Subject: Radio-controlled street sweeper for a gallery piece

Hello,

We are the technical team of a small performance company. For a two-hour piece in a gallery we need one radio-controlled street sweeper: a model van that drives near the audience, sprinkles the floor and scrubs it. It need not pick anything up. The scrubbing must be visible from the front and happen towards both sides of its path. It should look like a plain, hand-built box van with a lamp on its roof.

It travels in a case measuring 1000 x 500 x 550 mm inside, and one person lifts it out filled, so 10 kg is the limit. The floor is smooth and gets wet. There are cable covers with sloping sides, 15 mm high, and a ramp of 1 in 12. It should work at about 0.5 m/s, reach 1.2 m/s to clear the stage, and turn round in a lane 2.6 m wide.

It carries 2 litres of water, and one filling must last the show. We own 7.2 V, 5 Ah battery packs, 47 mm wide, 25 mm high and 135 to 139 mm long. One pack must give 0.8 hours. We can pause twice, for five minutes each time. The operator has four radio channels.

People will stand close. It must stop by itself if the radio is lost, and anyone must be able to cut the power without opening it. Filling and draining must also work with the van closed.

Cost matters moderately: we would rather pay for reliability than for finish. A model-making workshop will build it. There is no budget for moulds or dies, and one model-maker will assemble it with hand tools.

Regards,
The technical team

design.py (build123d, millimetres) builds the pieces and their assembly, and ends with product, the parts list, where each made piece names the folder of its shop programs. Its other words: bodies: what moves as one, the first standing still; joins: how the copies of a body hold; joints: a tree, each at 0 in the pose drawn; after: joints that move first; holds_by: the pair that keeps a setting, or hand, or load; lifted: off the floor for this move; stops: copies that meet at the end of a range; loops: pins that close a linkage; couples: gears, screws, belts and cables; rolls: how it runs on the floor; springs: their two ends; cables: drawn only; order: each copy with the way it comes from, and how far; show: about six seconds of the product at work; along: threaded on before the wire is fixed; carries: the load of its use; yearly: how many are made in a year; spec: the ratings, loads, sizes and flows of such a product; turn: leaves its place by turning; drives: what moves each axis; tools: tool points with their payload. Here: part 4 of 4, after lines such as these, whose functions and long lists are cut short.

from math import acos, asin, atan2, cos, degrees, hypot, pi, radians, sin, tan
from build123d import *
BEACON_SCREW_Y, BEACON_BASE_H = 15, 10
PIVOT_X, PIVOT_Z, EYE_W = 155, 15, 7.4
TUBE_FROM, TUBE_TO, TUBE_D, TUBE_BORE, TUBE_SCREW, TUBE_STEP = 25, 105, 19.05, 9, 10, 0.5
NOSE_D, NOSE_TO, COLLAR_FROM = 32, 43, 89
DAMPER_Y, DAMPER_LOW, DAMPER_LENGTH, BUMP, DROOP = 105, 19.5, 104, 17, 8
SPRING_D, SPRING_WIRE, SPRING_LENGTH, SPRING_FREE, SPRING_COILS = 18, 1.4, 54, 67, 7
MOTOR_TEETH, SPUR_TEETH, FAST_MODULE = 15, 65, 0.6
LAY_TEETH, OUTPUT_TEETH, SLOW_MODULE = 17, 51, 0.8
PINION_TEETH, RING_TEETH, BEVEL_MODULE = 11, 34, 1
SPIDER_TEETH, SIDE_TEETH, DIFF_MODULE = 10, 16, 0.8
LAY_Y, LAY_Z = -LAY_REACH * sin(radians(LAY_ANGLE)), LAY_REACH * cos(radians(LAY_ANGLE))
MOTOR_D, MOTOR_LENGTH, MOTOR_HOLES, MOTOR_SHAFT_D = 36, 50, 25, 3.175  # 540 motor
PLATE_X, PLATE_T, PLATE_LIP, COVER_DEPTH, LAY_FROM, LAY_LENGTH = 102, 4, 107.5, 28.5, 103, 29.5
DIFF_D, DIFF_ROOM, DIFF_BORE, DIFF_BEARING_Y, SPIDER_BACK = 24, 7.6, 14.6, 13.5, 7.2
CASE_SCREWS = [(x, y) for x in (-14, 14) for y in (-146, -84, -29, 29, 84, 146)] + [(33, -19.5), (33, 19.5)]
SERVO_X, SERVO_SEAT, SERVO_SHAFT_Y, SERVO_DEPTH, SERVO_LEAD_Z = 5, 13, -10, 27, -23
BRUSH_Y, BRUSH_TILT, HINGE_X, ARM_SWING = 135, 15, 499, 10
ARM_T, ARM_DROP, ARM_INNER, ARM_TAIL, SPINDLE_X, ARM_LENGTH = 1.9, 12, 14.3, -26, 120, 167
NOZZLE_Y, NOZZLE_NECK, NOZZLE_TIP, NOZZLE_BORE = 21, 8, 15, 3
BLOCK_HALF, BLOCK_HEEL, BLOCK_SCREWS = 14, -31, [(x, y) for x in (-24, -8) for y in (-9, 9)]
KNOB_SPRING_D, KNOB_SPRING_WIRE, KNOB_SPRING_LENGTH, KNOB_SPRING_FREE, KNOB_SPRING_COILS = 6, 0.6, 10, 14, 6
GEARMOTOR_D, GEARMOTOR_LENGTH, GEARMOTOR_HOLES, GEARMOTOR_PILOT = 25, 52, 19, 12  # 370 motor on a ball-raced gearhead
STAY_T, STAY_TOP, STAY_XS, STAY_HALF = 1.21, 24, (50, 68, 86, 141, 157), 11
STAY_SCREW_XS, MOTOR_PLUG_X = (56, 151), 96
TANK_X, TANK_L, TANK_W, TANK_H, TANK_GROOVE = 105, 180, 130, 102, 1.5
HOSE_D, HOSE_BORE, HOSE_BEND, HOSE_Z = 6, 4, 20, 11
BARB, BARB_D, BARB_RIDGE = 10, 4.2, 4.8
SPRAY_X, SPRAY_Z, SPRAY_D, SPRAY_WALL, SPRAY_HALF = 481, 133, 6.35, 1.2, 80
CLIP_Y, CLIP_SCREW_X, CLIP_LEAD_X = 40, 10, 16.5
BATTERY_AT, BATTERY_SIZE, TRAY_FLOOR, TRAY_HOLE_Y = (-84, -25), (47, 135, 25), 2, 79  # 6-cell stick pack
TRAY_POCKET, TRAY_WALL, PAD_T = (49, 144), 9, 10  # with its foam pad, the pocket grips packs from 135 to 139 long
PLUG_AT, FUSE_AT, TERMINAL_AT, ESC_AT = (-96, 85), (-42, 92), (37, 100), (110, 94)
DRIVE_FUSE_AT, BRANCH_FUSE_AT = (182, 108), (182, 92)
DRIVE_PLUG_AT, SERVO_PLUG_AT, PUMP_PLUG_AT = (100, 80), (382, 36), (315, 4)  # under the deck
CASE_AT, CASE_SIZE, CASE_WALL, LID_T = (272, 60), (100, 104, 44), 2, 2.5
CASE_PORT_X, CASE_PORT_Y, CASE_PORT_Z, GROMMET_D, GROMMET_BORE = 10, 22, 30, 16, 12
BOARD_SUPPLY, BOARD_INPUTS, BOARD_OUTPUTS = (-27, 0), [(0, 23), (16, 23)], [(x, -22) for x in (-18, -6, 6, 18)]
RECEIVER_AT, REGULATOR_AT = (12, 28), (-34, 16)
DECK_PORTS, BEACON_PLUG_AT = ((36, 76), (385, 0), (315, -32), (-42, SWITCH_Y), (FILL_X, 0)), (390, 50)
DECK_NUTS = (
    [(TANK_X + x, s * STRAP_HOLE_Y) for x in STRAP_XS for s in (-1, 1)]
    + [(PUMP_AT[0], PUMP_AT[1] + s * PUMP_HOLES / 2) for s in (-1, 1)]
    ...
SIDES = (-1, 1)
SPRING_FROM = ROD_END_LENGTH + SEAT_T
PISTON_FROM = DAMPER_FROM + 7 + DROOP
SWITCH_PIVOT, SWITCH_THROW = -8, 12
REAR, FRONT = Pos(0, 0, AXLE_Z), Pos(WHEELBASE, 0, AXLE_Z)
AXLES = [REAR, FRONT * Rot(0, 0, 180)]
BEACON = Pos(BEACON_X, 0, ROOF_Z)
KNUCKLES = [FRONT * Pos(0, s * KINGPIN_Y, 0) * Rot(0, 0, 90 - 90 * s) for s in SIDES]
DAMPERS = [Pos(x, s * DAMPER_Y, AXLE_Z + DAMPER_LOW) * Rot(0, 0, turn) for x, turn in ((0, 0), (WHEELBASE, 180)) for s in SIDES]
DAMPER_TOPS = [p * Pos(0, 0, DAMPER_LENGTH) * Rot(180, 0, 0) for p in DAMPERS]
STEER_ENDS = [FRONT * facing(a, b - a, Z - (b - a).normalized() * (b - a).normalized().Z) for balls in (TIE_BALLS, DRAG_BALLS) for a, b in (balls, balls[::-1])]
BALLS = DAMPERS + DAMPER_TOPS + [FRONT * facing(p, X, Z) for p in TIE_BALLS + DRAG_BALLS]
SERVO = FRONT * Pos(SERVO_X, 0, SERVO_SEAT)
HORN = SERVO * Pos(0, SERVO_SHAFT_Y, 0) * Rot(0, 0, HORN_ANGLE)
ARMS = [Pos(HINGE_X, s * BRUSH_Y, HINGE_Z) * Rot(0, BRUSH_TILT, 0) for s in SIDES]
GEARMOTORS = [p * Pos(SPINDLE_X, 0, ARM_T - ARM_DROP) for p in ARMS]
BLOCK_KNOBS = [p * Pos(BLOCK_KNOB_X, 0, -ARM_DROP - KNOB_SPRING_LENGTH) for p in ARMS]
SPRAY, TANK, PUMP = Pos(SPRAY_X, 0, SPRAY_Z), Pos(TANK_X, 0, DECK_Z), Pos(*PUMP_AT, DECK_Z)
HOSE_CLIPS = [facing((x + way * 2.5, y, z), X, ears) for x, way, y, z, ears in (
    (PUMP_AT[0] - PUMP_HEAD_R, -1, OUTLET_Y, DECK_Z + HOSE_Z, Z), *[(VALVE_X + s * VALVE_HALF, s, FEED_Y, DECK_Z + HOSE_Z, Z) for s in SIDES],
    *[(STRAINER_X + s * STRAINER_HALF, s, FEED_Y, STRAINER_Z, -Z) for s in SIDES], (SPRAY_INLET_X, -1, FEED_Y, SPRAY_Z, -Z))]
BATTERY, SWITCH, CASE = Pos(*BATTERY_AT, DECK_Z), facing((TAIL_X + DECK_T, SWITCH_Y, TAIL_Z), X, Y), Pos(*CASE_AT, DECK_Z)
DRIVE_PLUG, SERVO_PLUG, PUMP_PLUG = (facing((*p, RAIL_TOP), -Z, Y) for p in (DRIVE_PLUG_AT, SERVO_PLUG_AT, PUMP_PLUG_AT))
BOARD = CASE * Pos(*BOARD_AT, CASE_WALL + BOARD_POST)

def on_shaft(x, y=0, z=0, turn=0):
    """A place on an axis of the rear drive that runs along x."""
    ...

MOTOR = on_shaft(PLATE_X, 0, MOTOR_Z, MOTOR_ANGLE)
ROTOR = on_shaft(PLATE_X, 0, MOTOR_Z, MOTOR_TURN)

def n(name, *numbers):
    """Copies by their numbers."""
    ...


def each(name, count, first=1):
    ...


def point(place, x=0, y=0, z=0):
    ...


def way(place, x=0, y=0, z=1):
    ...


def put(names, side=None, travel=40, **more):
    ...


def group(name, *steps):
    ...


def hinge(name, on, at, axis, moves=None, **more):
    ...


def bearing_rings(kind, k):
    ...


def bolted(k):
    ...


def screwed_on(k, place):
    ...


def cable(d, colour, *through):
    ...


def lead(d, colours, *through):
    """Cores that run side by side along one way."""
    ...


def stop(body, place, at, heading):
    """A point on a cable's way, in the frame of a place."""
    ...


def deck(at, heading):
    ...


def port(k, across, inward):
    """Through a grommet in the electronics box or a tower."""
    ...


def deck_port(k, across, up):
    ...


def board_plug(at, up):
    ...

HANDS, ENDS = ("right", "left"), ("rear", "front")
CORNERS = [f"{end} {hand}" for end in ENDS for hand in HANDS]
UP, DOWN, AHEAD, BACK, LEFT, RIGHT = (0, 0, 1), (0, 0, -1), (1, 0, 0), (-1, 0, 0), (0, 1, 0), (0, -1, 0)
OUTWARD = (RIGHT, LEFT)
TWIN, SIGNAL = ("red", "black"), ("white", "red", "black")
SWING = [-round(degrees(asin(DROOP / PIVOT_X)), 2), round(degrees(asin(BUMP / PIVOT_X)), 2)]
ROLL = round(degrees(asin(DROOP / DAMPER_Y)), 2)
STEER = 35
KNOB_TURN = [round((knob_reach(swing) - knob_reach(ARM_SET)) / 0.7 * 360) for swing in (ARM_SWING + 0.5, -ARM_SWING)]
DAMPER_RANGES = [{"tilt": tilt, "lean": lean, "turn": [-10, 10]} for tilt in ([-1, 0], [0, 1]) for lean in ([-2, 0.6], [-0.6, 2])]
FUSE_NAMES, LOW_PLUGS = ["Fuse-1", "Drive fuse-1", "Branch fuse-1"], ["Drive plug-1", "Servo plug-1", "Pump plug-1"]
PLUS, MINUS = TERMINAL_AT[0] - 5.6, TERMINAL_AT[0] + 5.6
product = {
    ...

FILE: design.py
    # "lifted": axles and brush arms follow uneven ground, and pass below a level floor in their ranges
    "joints": [
        *[hinge(f"{end} swing", "frame", point(p, PIVOT_X, 0, PIVOT_Z), way(p, 0, 1, 0), f"{end} wishbone", range=SWING, lifted=True) for end, p in zip(ENDS, AXLES)],
        *[hinge(f"{end} roll", f"{end} wishbone", point(p, (NOSE_TO + COLLAR_FROM) / 2), AHEAD, f"{end} axle", range=[-ROLL, ROLL], lifted=True) for end, p in zip(ENDS, AXLES)],
        *[{"name": f"{corner} damper", "type": "ball", "on": "frame", "moves": f"{corner} damper", "at": point(p), "axis": UP, "range": swivel} for corner, p, swivel in zip(CORNERS, DAMPER_TOPS, DAMPER_RANGES)],
        *[{"name": f"{corner} piston", "type": "slide", "on": f"{corner} damper", "moves": f"{corner} piston", "at": point(p, z=PISTON_FROM), "axis": UP, "range": [-DROOP, BUMP]}
          for corner, p in zip(CORNERS, DAMPERS)],
        hinge("rear wheels", "rear axle", point(REAR), LEFT, "differential case"),
        hinge("differential", "differential case", point(REAR, y=DIFF_ROOM), LEFT, "rear left wheel"),
        hinge("rear right wheel", "differential case", point(REAR, y=-DIFF_ROOM), LEFT),
        hinge("lower spider", "differential case", point(REAR, z=-6), DOWN),
        hinge("upper spider", "differential case", point(REAR, z=6), UP),
        hinge("propeller shaft", "rear axle", point(on_shaft(TUBE_FROM)), AHEAD),
        hinge("lay shaft", "rear axle", point(on_shaft(LAY_FROM, LAY_Y, LAY_Z)), AHEAD),
        hinge("motor", "rear axle", point(MOTOR), AHEAD),
        hinge("steering", "front axle", point(HORN, z=8), UP, "servo horn", range=[-STEER, STEER]),
        *[hinge(f"{hand} knuckle", "front axle", point(p), UP, range=[-30, 30]) for hand, p in zip(HANDS, KNUCKLES)],
        *[hinge(f"front {hand} wheel", f"{hand} knuckle", point(p), LEFT) for hand, p in zip(HANDS, KNUCKLES)],
        {"name": "tie rod", "type": "ball", "on": "left knuckle", "moves": "tie rod", "at": point(BALLS[9]), "axis": UP, "range": {"tilt": [-10, 10], "lean": [-10, 10], "turn": [-40, 40]}},
        {"name": "drag link", "type": "ball", "on": "servo horn", "moves": "drag link", "at": point(BALLS[10]), "axis": UP, "range": {"tilt": [-10, 10], "lean": [-10, 10], "turn": [-45, 45]}},
        *[hinge(f"{hand} arm", "frame", point(p), LEFT, range=[-ARM_SWING, ARM_SWING], holds_by="load", lifted=True, after={f"{hand} knob": KNOB_TURN[0]}) for hand, p in zip(HANDS, ARMS)],
        *[{"name": f"{hand} knob", "type": "screw", "on": f"{hand} arm", "moves": f"{hand} knob", "at": point(p, z=KNOB_SPRING_LENGTH + ARM_T), "axis": way(p), "pitch": 0.7,
           "range": KNOB_TURN, "after": {f"{hand} arm": -ARM_SWING}, "holds_by": [f"Knob spring-{k}", f"Block knob-{k}"]} for k, (hand, p) in enumerate(zip(HANDS, BLOCK_KNOBS), 1)],
        *[hinge(f"{hand} brush", f"{hand} arm", point(p), way(p)) for hand, p in zip(HANDS, GEARMOTORS)],
        hinge("pump", "frame", point(PUMP), UP),
        hinge("switch", "frame", point(SWITCH, z=SWITCH_PIVOT), LEFT, range=[-2 * SWITCH_THROW, 0], holds_by=["Switch lever-1", "Main switch-1"]),
    ],

    "loops": [
        *[{"between": [f"{corner} piston", f"{corner.split()[0]} axle"], "at": point(p), "type": "ball"} for corner, p in zip(CORNERS, DAMPERS)],
        {"between": ["tie rod", "right knuckle"], "at": point(BALLS[8]), "type": "ball"},
        {"between": ["drag link", "left knuckle"], "at": point(BALLS[11]), "type": "ball"},
    ],

    "stops": [
        *[{"joint": f"{end} swing", "at": at, "between": [f"Damper rod-{k}", f"Damper body-{k}"]} for end, k in zip(ENDS, (1, 3)) for at in SWING],
        *[{"joint": f"{end} roll", "at": s * ROLL, "between": [f"Damper rod-{k + (s < 0)}", f"Damper body-{k + (s < 0)}"]} for end, k in zip(ENDS, (1, 3)) for s in SIDES],
        *[{"joint": f"{hand} arm", "at": at, "between": [f"Brush arm-{k}", f"Hinge block-{k}"]} for k, hand in enumerate(HANDS, 1) for at in (-ARM_SWING, ARM_SWING)],
        *[{"joint": "switch", "at": at, "between": ["Switch lever-1", "Main switch-1"]} for at in (0, -2 * SWITCH_THROW)],
    ],

    "couples": [
        {"follows": "propeller shaft", "drive": "rear wheels", "ratio": RING_TEETH / PINION_TEETH, "between": ["Bevel pinion-1", "Ring gear-1"]},
        {"follows": "lay shaft", "drive": "propeller shaft", "ratio": -OUTPUT_TEETH / LAY_TEETH, "between": ["Lay shaft-1", "Output gear-1"]},
        {"follows": "motor", "drive": "lay shaft", "ratio": -SPUR_TEETH / MOTOR_TEETH, "between": ["Motor pinion-1", "Spur gear-1"]},
        {"follows": "lower spider", "drive": "differential", "ratio": -SIDE_TEETH / SPIDER_TEETH, "between": ["Spider gear-1", "Side gear-2"]},
        {"follows": "upper spider", "drive": "differential", "ratio": -SIDE_TEETH / SPIDER_TEETH, "between": ["Spider gear-2", "Side gear-2"]},
        {"follows": "rear right wheel", "drive": "upper spider", "ratio": SPIDER_TEETH / SIDE_TEETH, "between": ["Side gear-1", "Spider gear-2"]},
    ],

    "springs": [{"copy": f"Spring-{k}", "from": [f"{corner} piston", point(p, z=SPRING_FROM)], "to": [f"{corner} damper", point(p, z=SPRING_FROM + SPRING_LENGTH)]}
                for k, (corner, p) in enumerate(zip(CORNERS, DAMPERS), 1)]
    + [{"copy": f"Knob spring-{k}", "from": [f"{hand} knob", point(p)], "to": [f"{hand} arm", point(p, z=KNOB_SPRING_LENGTH)]} for k, (hand, p) in enumerate(zip(HANDS, BLOCK_KNOBS), 1)],

    # It sprinkles and scrubs, and picks nothing up: there is no hopper.
    "drives": [
        {"joint": "rear wheels", "by": ["Drive motor-1", "Motor rotor-1"], "rated": 1.4, "peak": 4, "speed": 1050},
        {"joint": "steering", "by": ["Servo-1", "Servo output-1"], "rated": 0.5, "peak": 1.1, "speed": 300},
        *[{"joint": f"{hand} brush", "by": [f"Brush motor-{k}", f"Brush motor shaft-{k}"], "rated": 0.15, "peak": 0.5, "speed": 960} for k, hand in enumerate(HANDS, 1)],
        {"joint": "pump", "by": ["Pump-1", "Pump rotor-1"], "rated": 0.04, "peak": 0.12, "speed": 3000},
    ],

    "tools": [{"on": "Tank-1", "at": point(TANK, z=TANK_H / 2), "payload_kg": 2}],
    "rolls": {"along": AHEAD, "wheels": [["rear wheels", "Tyre-1"], ["rear wheels", "Tyre-2"], ["front right wheel", "Tyre-3"], ["front left wheel", "Tyre-4"]]},
    "carries": [{"on": ["Tank-1"], "newtons": 20}],

    # Supply rails:
    #   7.2 V, 25 A: battery, plug, 25 A fuse, main switch, terminal block, all in 2.5 mm2. The main switch is the stop: its lever stands out under the tail,
    #     and struck down it cuts every drive.
    #   7.2 V, 10 A: terminal block, drive fuse, speed controller (40 A), in 2.5 mm2.
    #   7.2 V, 5 A: terminal block, branch fuse, and only from there 0.75 mm2 to the regulator.
    #   6 V, 3 A: from the speed controller, through its signal lead, to receiver and servo.
    #   6 V, 5 A: regulator to switch board; the board's own 3.3 V feeds its pulse decoders, which need no program.
    # Loads and inputs:
    #   drive motor, 4.5 A rated, 13 A peak: speed controller, two 2.5 mm2 wires with a plug; throttle on receiver channel 2. Stalled, its 20 A open the drive fuse within 5 s.
    #   servo, 2 A, with its potentiometer inside: receiver channel 1, three-core lead with a plug.
    #   brush motors, 0.67 A each, 2 A stalled: board outputs J4 and J5, each behind a resettable fuse that holds 0.75 A and trips at 1.5 A; twin leads with plugs,
    #     one pair crossed so that both brushes sweep inward; receiver channel 3 on J2.
    #   pump, 0.83 A, 2.5 A stalled: board output J6, behind a resettable fuse that holds 1.1 A; twin lead with a plug; receiver channel 4 on J3.
    #   beacon lamp, 20 mA: board output J7, twin lead with a plug; it is lit while the receiver sends pulses.
    #     J7 is a four-pole JST XH with the anode on pin 2 and the cathode on pin 3, so this lead fits none of the motors' two-pole sockets
    # When the radio is lost, the receiver sets the throttle to neutral; the board stops pump and brushes at neutral pulses, and 0.1 s after the last pulse.
    # Tags are sleeved with heat-shrink tube, which is not drawn
    # The box's grommets are filled with sealing putty round the leads, which also grips them; it is not drawn
    "cables": [
        *[cable(3.5, colour, deck((x, BATTERY_AT[1] + TRAY_POCKET[1] / 2, 17), LEFT), deck((PLUG_AT[0] + pole, PLUG_AT[1] - 12, 4.5), LEFT))
          for colour, x, pole in (("red", -88, 3.5), ("black", -95, -3.5))],
        cable(3.5, "red", deck((PLUG_AT[0] + 3.5, PLUG_AT[1] + 12, 4.5), LEFT), deck((-67, 126, 7), AHEAD), deck((FUSE_AT[0], FUSE_AT[1] + 13, 11), RIGHT)),
        cable(3.5, "red", deck((FUSE_AT[0], FUSE_AT[1] - 13, 11), RIGHT), deck((FUSE_AT[0] - 2.5, 48, 18), RIGHT), *deck_port(3, (-2.5, 0), -1),
              stop("frame", SWITCH, (0, 9, 95), (0, 0, -1)), stop("frame", SWITCH, (0, 9, 25), (0, 0, -1))),
        cable(3.5, "red", stop("frame", SWITCH, (0, -9, 25), UP), stop("frame", SWITCH, (0, -2, 98), (0, 0.2, 1)), *deck_port(3, (2.5, 0), 1),
              deck((-28, 46, 46), (0.7, 0.8, 0.6)), deck((12, 78, 52), (1, 0.8, -0.4)), deck((PLUS, 95, 11.5), DOWN)),
        cable(3.5, "black", deck((PLUG_AT[0] - 3.5, PLUG_AT[1] + 12, 4.5), LEFT), deck((-82, 122, 14), (1, 0, 0.6)), deck((-15, 120, 50), AHEAD), deck((24, 112, 44), (1, -0.3, -0.6)),
              deck((MINUS, 105, 11.5), DOWN)),
        cable(3.5, "red", deck((PLUS, 105, 11.5), (0, 0.3, 1)), deck((54, 117, 33), AHEAD), deck((DRIVE_FUSE_AT[0] + 13, 120, 33), AHEAD),
              deck((DRIVE_FUSE_AT[0] + 27, 114, 22), (0, -0.5, -1)), deck((DRIVE_FUSE_AT[0] + 13, DRIVE_FUSE_AT[1], 11), BACK)),
        cable(3.5, "red", deck((DRIVE_FUSE_AT[0] - 13, DRIVE_FUSE_AT[1], 11), BACK), deck((ESC_AT[0] + 23, 106, 11), BACK)),
        cable(3.5, "black", deck((MINUS, 95, 11.5), UP), deck((61, 97, 28), AHEAD), deck((ESC_AT[0] - 23, 100, 12), AHEAD)),
        *[core for colour, s, leave, rise, low in (("yellow", 1, (88, 12), (52, 82, 24), 50), ("blue", -1, (82, 9), (55, 76, 20), 32)) for core in (
            cable(3.5, colour, deck((ESC_AT[0] - 23, *leave), BACK), deck(rise, (-1, -0.2, 0)), *deck_port(0, (-3 * s, 0), -1),
                  deck((56, DRIVE_PLUG_AT[1] + 2 * s, -19 - 2 * s), AHEAD), stop("frame", DRIVE_PLUG, (3.5 * s, -12, 4.5), LEFT)),
            cable(3.5, colour, stop("frame", DRIVE_PLUG, (3.5 * s, 12, 4.5), LEFT), deck((128, DRIVE_PLUG_AT[1] + 3.5 * s, -22), DOWN), deck((112, DRIVE_PLUG_AT[1] + 3.5 * s, -38), BACK),
                  stop("frame", REAR, (44, 70 + 3.5 * s, 48 + 3 * s), (-1, -0.6, 0)), stop("rear axle", REAR, (22, 18 + 9 * s, low), RIGHT),
                  *[stop("rear axle", MOTOR, (13 * s, 0, -MOTOR_LENGTH - z), UP) for z in (12, 6)]))],
        cable(3.5, "red", deck((PLUS, 95, 11.5), (0.2, -0.4, 1)), deck((58, 89, 36), AHEAD), deck((ESC_AT[0] + 20, BRANCH_FUSE_AT[1], 33), AHEAD),
              deck((BRANCH_FUSE_AT[0] - 13, BRANCH_FUSE_AT[1], 11), AHEAD)),
        cable(2, "red", deck((BRANCH_FUSE_AT[0] + 13, BRANCH_FUSE_AT[1], 11), AHEAD), *port(0, (3, -1), 1), stop("frame", CASE, (REGULATOR_AT[0] + 2, CASE_PORT_Y + 3, CASE_WALL + 10), DOWN)),
        cable(2, "black", deck((MINUS, 105, 11.5), (0.4, 0, 1)), deck((66, 102, 42), (1, -0.3, 0)), deck((170, 76, 35), AHEAD), *port(0, (-3, -1), 1),
              stop("frame", CASE, (REGULATOR_AT[0] + 2, CASE_PORT_Y - 3, CASE_WALL + 10), DOWN)),
        *lead(1.2, SIGNAL, deck((ESC_AT[0] + 23, 84, 9), AHEAD), deck((180, 82, 24), (1, 0, 0.4)), *port(0, (0, 3), 1), stop("frame", CASE, (8, 32, 34), AHEAD),
              stop("frame", CASE, (RECEIVER_AT[0] + 12, RECEIVER_AT[1] + 4, CASE_WALL + 9), DOWN)),
        *lead(1.8, TWIN, stop("frame", CASE, (REGULATOR_AT[0], REGULATOR_AT[1] - 16, CASE_WALL + 10), UP), stop("frame", CASE, (-26, -7, 31), (1, -0.8, 0)), *board_plug(BOARD_SUPPLY, -1)),
        *[core for x, at in zip((8, 13), BOARD_INPUTS) for core in lead(
            1.2, SIGNAL[::2], stop("frame", CASE, (RECEIVER_AT[0] + x, RECEIVER_AT[1] - 6, CASE_WALL + 9), UP), stop("frame", BOARD, ((at[0] + x + 2) / 2, 29.5, 20), (at[0] - x - 2, -13, 0)), *board_plug(at, -1))],
        *lead(1.2, SIGNAL, stop("frame", CASE, (RECEIVER_AT[0] + 14, RECEIVER_AT[1], CASE_WALL + 9), UP), stop("frame", CASE, (28, 8, 37), RIGHT), stop("frame", CASE, (14, -32, 36), (-0.3, -1, 0)),
              *port(1, (0, -3.8), -1), deck((303, -10, 33), (1, 0, -0.2)), *port(2, (0, 3.8), 1), deck((370, 0, 19), (1, 0, -0.4)), *deck_port(1, (-3, 0), -1),
              deck((SERVO_PLUG_AT[0], 9, -13), LEFT), stop("frame", SERVO_PLUG, (-11, 0, 3.5), AHEAD)),
        *lead(1.2, SIGNAL, stop("front axle", SERVO, (0, -24, SERVO_LEAD_Z), RIGHT), stop("front axle", SERVO, (6, -29, SERVO_LEAD_Z), AHEAD), stop("front axle", SERVO, (22, -28, SERVO_LEAD_Z), (1, 0.2, 0)),
              stop("front axle", FRONT, (50, 6, 12), (0, 1, 0.8)), deck((SERVO_PLUG_AT[0], 56, -14), UP), stop("frame", SERVO_PLUG, (11, 0, 3), BACK)),
        *[core for hand, s, arm, at, across, ahead in zip(HANDS, SIDES, ARMS, BOARD_OUTPUTS, ((-3.6, -1), (-2.2, 3)), ((-3.6, 0.5), (1, -3))) for core in lead(
                1.4, ("black", "black"), *board_plug(at, 1), stop("frame", BOARD, ((at[0] + across[0]) / 2, -28, CASE_PORT_Z - 9 - across[1]), (-at[0] / 12, -1, 0)), *port(1, across, -1),
                deck((302, -13 + 2 * s, 27 - 2 * s), (1, 0, -0.2)), *port(2, ahead, 1), deck((372, 3 * s, 16), (1, 0, -0.3)), *deck_port(1, (2, 3 * s), -1),
                stop("frame", SPRAY, (-62, s * 5, 8), (1, 0, -0.5)), stop("frame", SPRAY, (-3, s * 10, -8), (1, s * 0.3, 0)),
                *[stop("frame", SPRAY, (CLIP_LEAD_X, s * (CLIP_Y + y), 0), (0, s, 0)) for y in (-7, 7)], stop("frame", SPRAY, (40, s * 86, 4), (1, s * 1.2, 0.2)),
                stop(f"{hand} arm", arm, (62, -s * 5, 30), (1, s * 0.4, 0)), stop(f"{hand} arm", arm, (MOTOR_PLUG_X - 11, 0, STAY_TOP + 4), AHEAD))],
        *[core for hand, arm in zip(HANDS, ARMS) for core in lead(
                1.3, ("yellow", "black"), stop(f"{hand} arm", arm, (MOTOR_PLUG_X + 6, 0, STAY_TOP + 6), UP), stop(f"{hand} arm", arm, (SPINDLE_X - 11, 0, ARM_T - ARM_DROP + GEARMOTOR_LENGTH + 1.2), AHEAD),
                stop(f"{hand} arm", arm, (SPINDLE_X - 6, 0, ARM_T - ARM_DROP + GEARMOTOR_LENGTH + 0.9), AHEAD))],
        *lead(1.4, TWIN, *board_plug(BOARD_OUTPUTS[2], 1), *port(1, (2.2, 3), -1), deck((300, -18, 27), (1, -0.7, 0)), *deck_port(2, (0, 0), -1),
              deck((PUMP_PLUG_AT[0], -23, -13), LEFT), stop("frame", PUMP_PLUG, (-11, 0, 3.5), AHEAD)),
        *lead(1.4, TWIN, stop("frame", PUMP_PLUG, (11, 0, 3), AHEAD), deck((PUMP_PLUG_AT[0], 25, -14), DOWN), deck((PUMP_PLUG_AT[0], 12, -25), RIGHT),
              stop("frame", PUMP, (28, 10, -29), (-0.4, -1, 0)), stop("frame", PUMP, (13.7, 0, -30), BACK)),
        *lead(1.1, TWIN, *board_plug(BOARD_OUTPUTS[3], 1), stop("frame", BOARD, (12, -28, 22), (-0.8, -1, 0)), *port(1, (3.6, -1), -1), deck((302, -4, 30), (1, 0, -0.2)),
              *port(2, (3.6, 0.5), 1), deck((366, 28, 10), (0, 1, -0.3)), deck((BEACON_PLUG_AT[0] - 11, BEACON_PLUG_AT[1], 3.5), AHEAD)),
        # The beacon's lead has a loop, so that the body lifts far enough for a hand to reach its plug
        *lead(1.1, TWIN, deck((BEACON_PLUG_AT[0] + 11, BEACON_PLUG_AT[1], 3), AHEAD), deck((411, 50, 14), UP), deck((370, 80, 70), (-1, 0.4, 0.3)), deck((275, 30, 90), (0, -1, 0.1)), deck((330, -40, 115), (1, 0, 0.5)),
              stop("frame", BEACON, (0, 0, -20), UP), stop("frame", BEACON, (0, 0, BEACON_BASE_H - 5), UP)),
        *[cable(HOSE_D, "black", stop("frame", SPRAY, (0, s * (SPRAY_HALF + 2), 0), (0, s, 0)), stop("frame", SPRAY, (0, s * (SPRAY_HALF + BARB + 1), 0), (0, s, 0)),
                stop("frame", SPRAY, (6, s * 106, 0), (1, s, 0)), stop("frame", SPRAY, (21, s * 112, 0), AHEAD), stop(f"{hand} arm", arm, (38, -s * 14, 16), (1, s * 0.6, 0.2)), stop(f"{hand} arm", arm, (82, s * 21, 14), (1, s * 0.2, -0.2)),
                stop(f"{hand} arm", arm, (ARM_LENGTH - 28, s * NOZZLE_Y, 0), AHEAD), stop(f"{hand} arm", arm, (ARM_LENGTH - 8, s * NOZZLE_Y, 0), AHEAD))
          for hand, s, arm in zip(HANDS, SIDES, ARMS)],
    ],

    "order": [
        put("Rail-2"),
        put([*each("Cross member", 4), "Front member-1", "Tie bar-1"], RIGHT),
        put(each("Rail screw", 6, 7), LEFT, 20),
        put("Rail-1", RIGHT),
        put(each("Rail screw", 6), RIGHT, 20),
        group("deck", put("Deck-1"), put(each("Clinch nut", len(DECK_NUTS)), DOWN, 10), put(each("Grommet", len(DECK_PORTS)), UP, 10),
              put(each("Body peg", 2), UP), put(each("Peg screw", 2), DOWN, 15), put(LOW_PLUGS, DOWN, 15)),
        put("@deck", UP),
        put(["Main switch-1", "Switch lever-1"], AHEAD), put("Switch nut-1", BACK), put("Fill coupling-1", BACK), put("Coupling nut-1", AHEAD, 25),
        put(each("Tower", 2), UP), put("Grommet-8", AHEAD, 10), put("Grommet-9", BACK, 10), put(each("Tank cleat", 4), UP),
        put(each("Deck screw", 10), UP, 20), put(each("Cleat screw", 2), UP, 20), put(each("Cleat nut", 2), DOWN, 30),

        *[group(f"{corner} damper", put([f"Damper body-{k}", f"Damper rod-{k}"]), put(f"Spring-{k}", DOWN, 70), put(f"Spring seat-{k}", DOWN, 20),
                screwed_on(k, DAMPERS[k - 1]), screwed_on(k + 4, DAMPER_TOPS[k - 1])) for k, corner in enumerate(CORNERS, 1)],
        group("differential", put("Differential case-1"), put("Side gear-2", RIGHT), put(each("Spider gear", 2), RIGHT), put("Cross shaft-1", UP),
              put("Side gear-1", RIGHT), put("Ring gear-1", RIGHT), put(each("Ring gear screw", 4), RIGHT, 20),
              *[step for k, side in enumerate(OUTWARD, 1) for step in (
                  put(f"Bevel shim-{k}", side, 10), put(bearing_rings("Differential", k), side, 15), put(f"Half shaft-{k}", side), put(bearing_rings("Wheel", k), side, 70),
                  put(f"Rear hex-{k}", side, 60), put(f"Hex pin-{k}", UP, 25))]),
        group("torque tube", put("Axle tube-1"), put("Propeller shaft-1", AHEAD, 100), put(bearing_rings("Pinion", 1), BACK), put(bearing_rings("Pinion", 2), AHEAD),
              put("Bevel pinion-1", BACK), put("Pinion pin-1", UP, 15)),
        group("lay shaft", put("Lay shaft-1"), put("Spur gear-1", BACK), put(bearing_rings("Shaft", 1), BACK), put(bearing_rings("Shaft", 2), AHEAD)),
        group("rear axle", put("Lower axle case-1"), put(each("Axle case dowel", 2), UP, 15), put("@differential", UP), put("@torque tube", AHEAD), put("Upper axle case-1", UP),
              put(each("Axle case screw", len(CASE_SCREWS)), UP), put("Tube screw-1", DOWN, 15), put("Tube screw-2", UP, 15), put("Wishbone-1", AHEAD, 90),
              put("Gearbox plate-1", AHEAD, 80), put("Tube screw-3", DOWN, 15), put("Tube screw-4", UP, 15), put(each("Gearbox dowel", 2), AHEAD, 15),
              put(["Drive motor-1", "Motor rotor-1"], path=[[-16, 0, 0], [0, 0, 60]]), put(each("Motor screw", 2), AHEAD, 30), put("Drive boot-1", BACK, 18), put("Motor pinion-1", AHEAD, 30),
              put("Pinion set screw-1", way(ROTOR, 1, 0, 0), 25), put("@lay shaft", AHEAD), put("Output gear-1", AHEAD), put("Gear pin-1", DOWN, 35),
              put("Gearbox cover-1", AHEAD, 60), put(each("Gearbox screw", 4), AHEAD),
              put("@rear right damper", UP), *bolted(1), put("@rear left damper", UP), *bolted(2)),
        put("@rear axle", DOWN, 150),

        *[group(f"{hand} knuckle", put(f"Knuckle-{k}"), put(f"Kingpin insert-{2 * k - 1}", DOWN, 15), put(f"Kingpin insert-{2 * k}", UP, 15),
                put(bearing_rings("Wheel", 2 * k + 1), OUTWARD[2 - k], 15), put(f"Bearing spacer-{k}", OUTWARD[k - 1], 25), put(bearing_rings("Wheel", 2 * k + 2), OUTWARD[k - 1], 15),
                put(f"Stub axle-{k}", OUTWARD[2 - k], 65), put(f"Front hex-{k}", OUTWARD[k - 1]), put(f"Hex pin-{k + 2}", UP, 25)) for k, hand in enumerate(HANDS, 1)],
        group("tie rod", put("Tie rod-1"), screwed_on(9, STEER_ENDS[0]), screwed_on(10, STEER_ENDS[1])),
        group("drag link", put("Drag link-1"), screwed_on(11, STEER_ENDS[2]), screwed_on(12, STEER_ENDS[3])),
        group("front axle", put("Front axle-1"), put("@right knuckle", RIGHT), put("@left knuckle", LEFT), put(n("Kingpin", 1, 3), DOWN, 20), put(n("Kingpin", 2, 4), UP, 20),
              put(["Servo-1", "Servo output-1"], AHEAD), put(each("Servo screw", 4), UP, 25), put("Servo saver-1", UP, 15), put("Saver screw-1", UP, 15),
              put("Axle tube-2", BACK), put("Tube screw-5", DOWN, 15), put("Tube screw-6", UP, 15), put("Wishbone-2", BACK, 70), put("Tube collar-1", BACK),
              put("Tube screw-7", DOWN, 15), put("Tube screw-8", UP, 15), put("@front right damper", UP), *bolted(3), put("@front left damper", UP), *bolted(4),
              put("@tie rod", UP), put("@drag link", UP), *[step for k in (9, 10, 11, 12) for step in bolted(k)]),
        put("@front axle", DOWN, 150),
        *[put(n(name, k, k + 2), OUTWARD[2 - k], 25) for name in ("Pivot bush", "Pivot bolt") for k in (1, 2)], put(n("Pivot nut", 1, 3), RIGHT, 15), put(n("Pivot nut", 2, 4), LEFT, 15),
        *[step for k in (5, 6, 7, 8) for step in bolted(k)],

        put("Front beam-1", AHEAD), put(each("Beam screw", 4), AHEAD),
        group("spray bar", put("Spray bar-1"), put("Hose barb-1", BACK, 10), put("Hose barb-2", RIGHT, 10), put("Hose barb-3", LEFT, 10),
              put("Bar clip-1", LEFT, 145), put("Bar clip-2", LEFT, 65)),
        put("@spray bar", DOWN), put(each("Clip screw", 2), DOWN), put(each("Clip nut", 2), UP),
        put(each("Hinge block", 2), DOWN), put(each("Block screw", 2 * len(BLOCK_SCREWS)), UP),
        *[step for k, (hand, p) in enumerate(zip(HANDS, ARMS), 1) for step in (
            group(f"{hand} brush", put(f"Brush disc-{k}"), put(f"Bristle ring-{k}", way(p, z=-1)), put(f"Brush hub-{k}", way(p)), put(each("Disc screw", 3, 3 * k - 2), way(p, z=-1), 70)),
            group(f"{hand} arm", put(f"Brush arm-{k}"), put(f"Knob nut-{k}", way(p), 20), put(f"Nozzle-{k}", way(p, 1, 0, 0)), put(f"Nozzle nut-{k}", way(p, -1, 0, 0), 20), put(f"Arm bumper-{k}", way(p, 1, 0, 0)),
                  put([f"Brush motor-{k}", f"Brush motor shaft-{k}"], way(p)), put(each("Brush motor screw", 2, 2 * k - 1), way(p, z=-1), 20),
                  put(f"Motor stay-{k}", way(p), 50), put(each("Stay screw", 2, 2 * k - 1), way(p), 15), put(each("Stay nut", 2, 2 * k - 1), way(p, z=-1), 10),
                  put([f"Motor boot-{k}", f"Motor plug-{k}"], way(p), 15),
                  put(f"@{hand} brush", way(p, z=-1)), put(f"Hub set screw-{k}", OUTWARD[k - 1], 60)),
            put(f"@{hand} arm", DOWN), put(f"Hinge pin-{k}", OUTWARD[k - 1]), put(f"Hinge clip-{k}", BACK, 12),
            put(f"Knob spring-{k}", way(p, z=-1), 15), put(f"Block knob-{k}", way(p, z=-1), 35))],

        put(["Pump-1", "Pump rotor-1"], UP, 50), put(n("Unit screw", 1, 2), UP, 30),
        group("tank", put("Tank-1"), put("Tank cap-1", UP, 20)),
        put("@tank", UP, 120), put(each("Tank strap", 2), UP, 120), put(each("Strap screw", 4), UP, 20),
        put("Bar hose-1", BACK, 15), put("Strainer-1", BACK, 15), put("Feed hose-1", in_place="threaded"), put("Check valve-1", BACK, 15), put("Pump hose-1", BACK, 15),
        put(each("Hose clip", len(HOSE_CLIPS)), in_place="opened"), put(["Short hose-1", "Fill hose-1"], in_place="threaded"),

        put(["Battery tray-1", *each("Fuse holder", 3), "Terminal block-1", "Speed controller-1", "Battery plug-1", "Beacon plug-1"], UP),
        group("electronics box", put("Electronics box-1"), put("Grommet-6", BACK, 10), put("Grommet-7", RIGHT, 10),
              put(["Receiver-1", "Regulator-1", "Switch board-1"], UP, 50), put(each("Board screw", 4), UP, 50)),
        put("@electronics box", UP, 60), put(each("Unit screw", len(DECK_NUTS) - 6, 3), UP, 50),
        put("Box gasket-1", UP), put("Box lid-1", UP), put(each("Lid screw", 4), UP, 20),
        put(FUSE_NAMES, UP), put("Battery pad-1", UP), put("Battery-1", UP), put("Battery strap-1", in_place="wound"),

        *[step for k, (corner, rim) in enumerate(zip(CORNERS, n("Rear rim", 1, 2) + n("Front rim", 1, 2)), 1) for step in (
            group(f"{corner} wheel", put(rim), put([f"Tyre-{k}", f"Tyre insert-{k}"], OUTWARD[k % 2], 50)),
            put(f"@{corner} wheel", OUTWARD[1 - k % 2], 60), put(f"Wheel washer-{k}", OUTWARD[1 - k % 2]), put(f"Wheel nut-{k}", OUTWARD[1 - k % 2]))],

        group("beacon", put("Beacon base-1"), put("Lamp-1", UP, 15), put("Beacon-1", UP)),
        *[group(f"{end} rib", put(f"Mounting strip-{k}"), put(each("Tee nut", 2, 2 * k - 1), UP, 15), put(f"Body rib-{k}", UP)) for k, end in enumerate(ENDS, 1)],
        group("body", put("Rear box-1"), put("Seam strip-1", AHEAD), put("Cab-1", AHEAD), put("Screen flap-1", UP), put("Nose flap-1", AHEAD), put(["Roof lap-1", "Roof patch-1"], UP),
              put("@beacon", UP), put(each("Beacon washer", 2), DOWN), put(each("Beacon screw", 2), DOWN),
              put("@rear rib", DOWN, 200), put("@front rib", DOWN, 200), put("Band-1", BACK, 420)),
        put("@body", UP, 200),
        put(each("Body knob", 4), DOWN),
    ],

    "show": [
        {"light": True, "seconds": 0.4},
        {"move": {"roll": 250, "right brush": 720, "left brush": -720, "pump": 720}, "seconds": 1.6, "steady": True},
        {"move": {"roll": 330, "steering": 30, "differential": -20, "right brush": 1080, "left brush": -1080, "pump": 1080}, "seconds": 0.8, "steady": True},
        {"move": {"roll": 450, "steering": -30, "differential": 20, "right brush": 1620, "left brush": -1620, "pump": 1620}, "seconds": 1.2, "steady": True},
        {"move": {"roll": 550, "steering": 0, "right arm": -9, "left arm": -9, "front swing": 4, "right brush": 1980, "left brush": -1980, "pump": 1980}, "seconds": 0.8, "steady": True},
        {"move": {"roll": 650, "right arm": 0, "left arm": 0, "front swing": 0, "rear swing": 4, "right brush": 2340, "left brush": -2340, "pump": 2340}, "seconds": 0.8, "steady": True},
        {"move": {"roll": 750, "rear swing": 0, "right brush": 2700, "left brush": -2700, "pump": 2700}, "seconds": 0.8, "steady": True},
    ],

    # The tank is drained, and filled with 2 L from a hand pump, at the tail's coupling. With the pump pulsed at a tenth of the time, a fill lasts two hours.
    # The flow is given as far as the spray bar's end; the arms' hoses carry it on to the two jets, which set its pressure.
    "spec": {"size": [885, 425, 470], "grams": 7000, "volts": 7.2, "watts": 36, "run_hours": 0.8,
             "flows": [{"of": "water", "bar": 0.5, "in": point(TANK, z=TANK_H), "out": point(SPRAY, y=-SPRAY_HALF - BARB), "bore": 2}]},
}
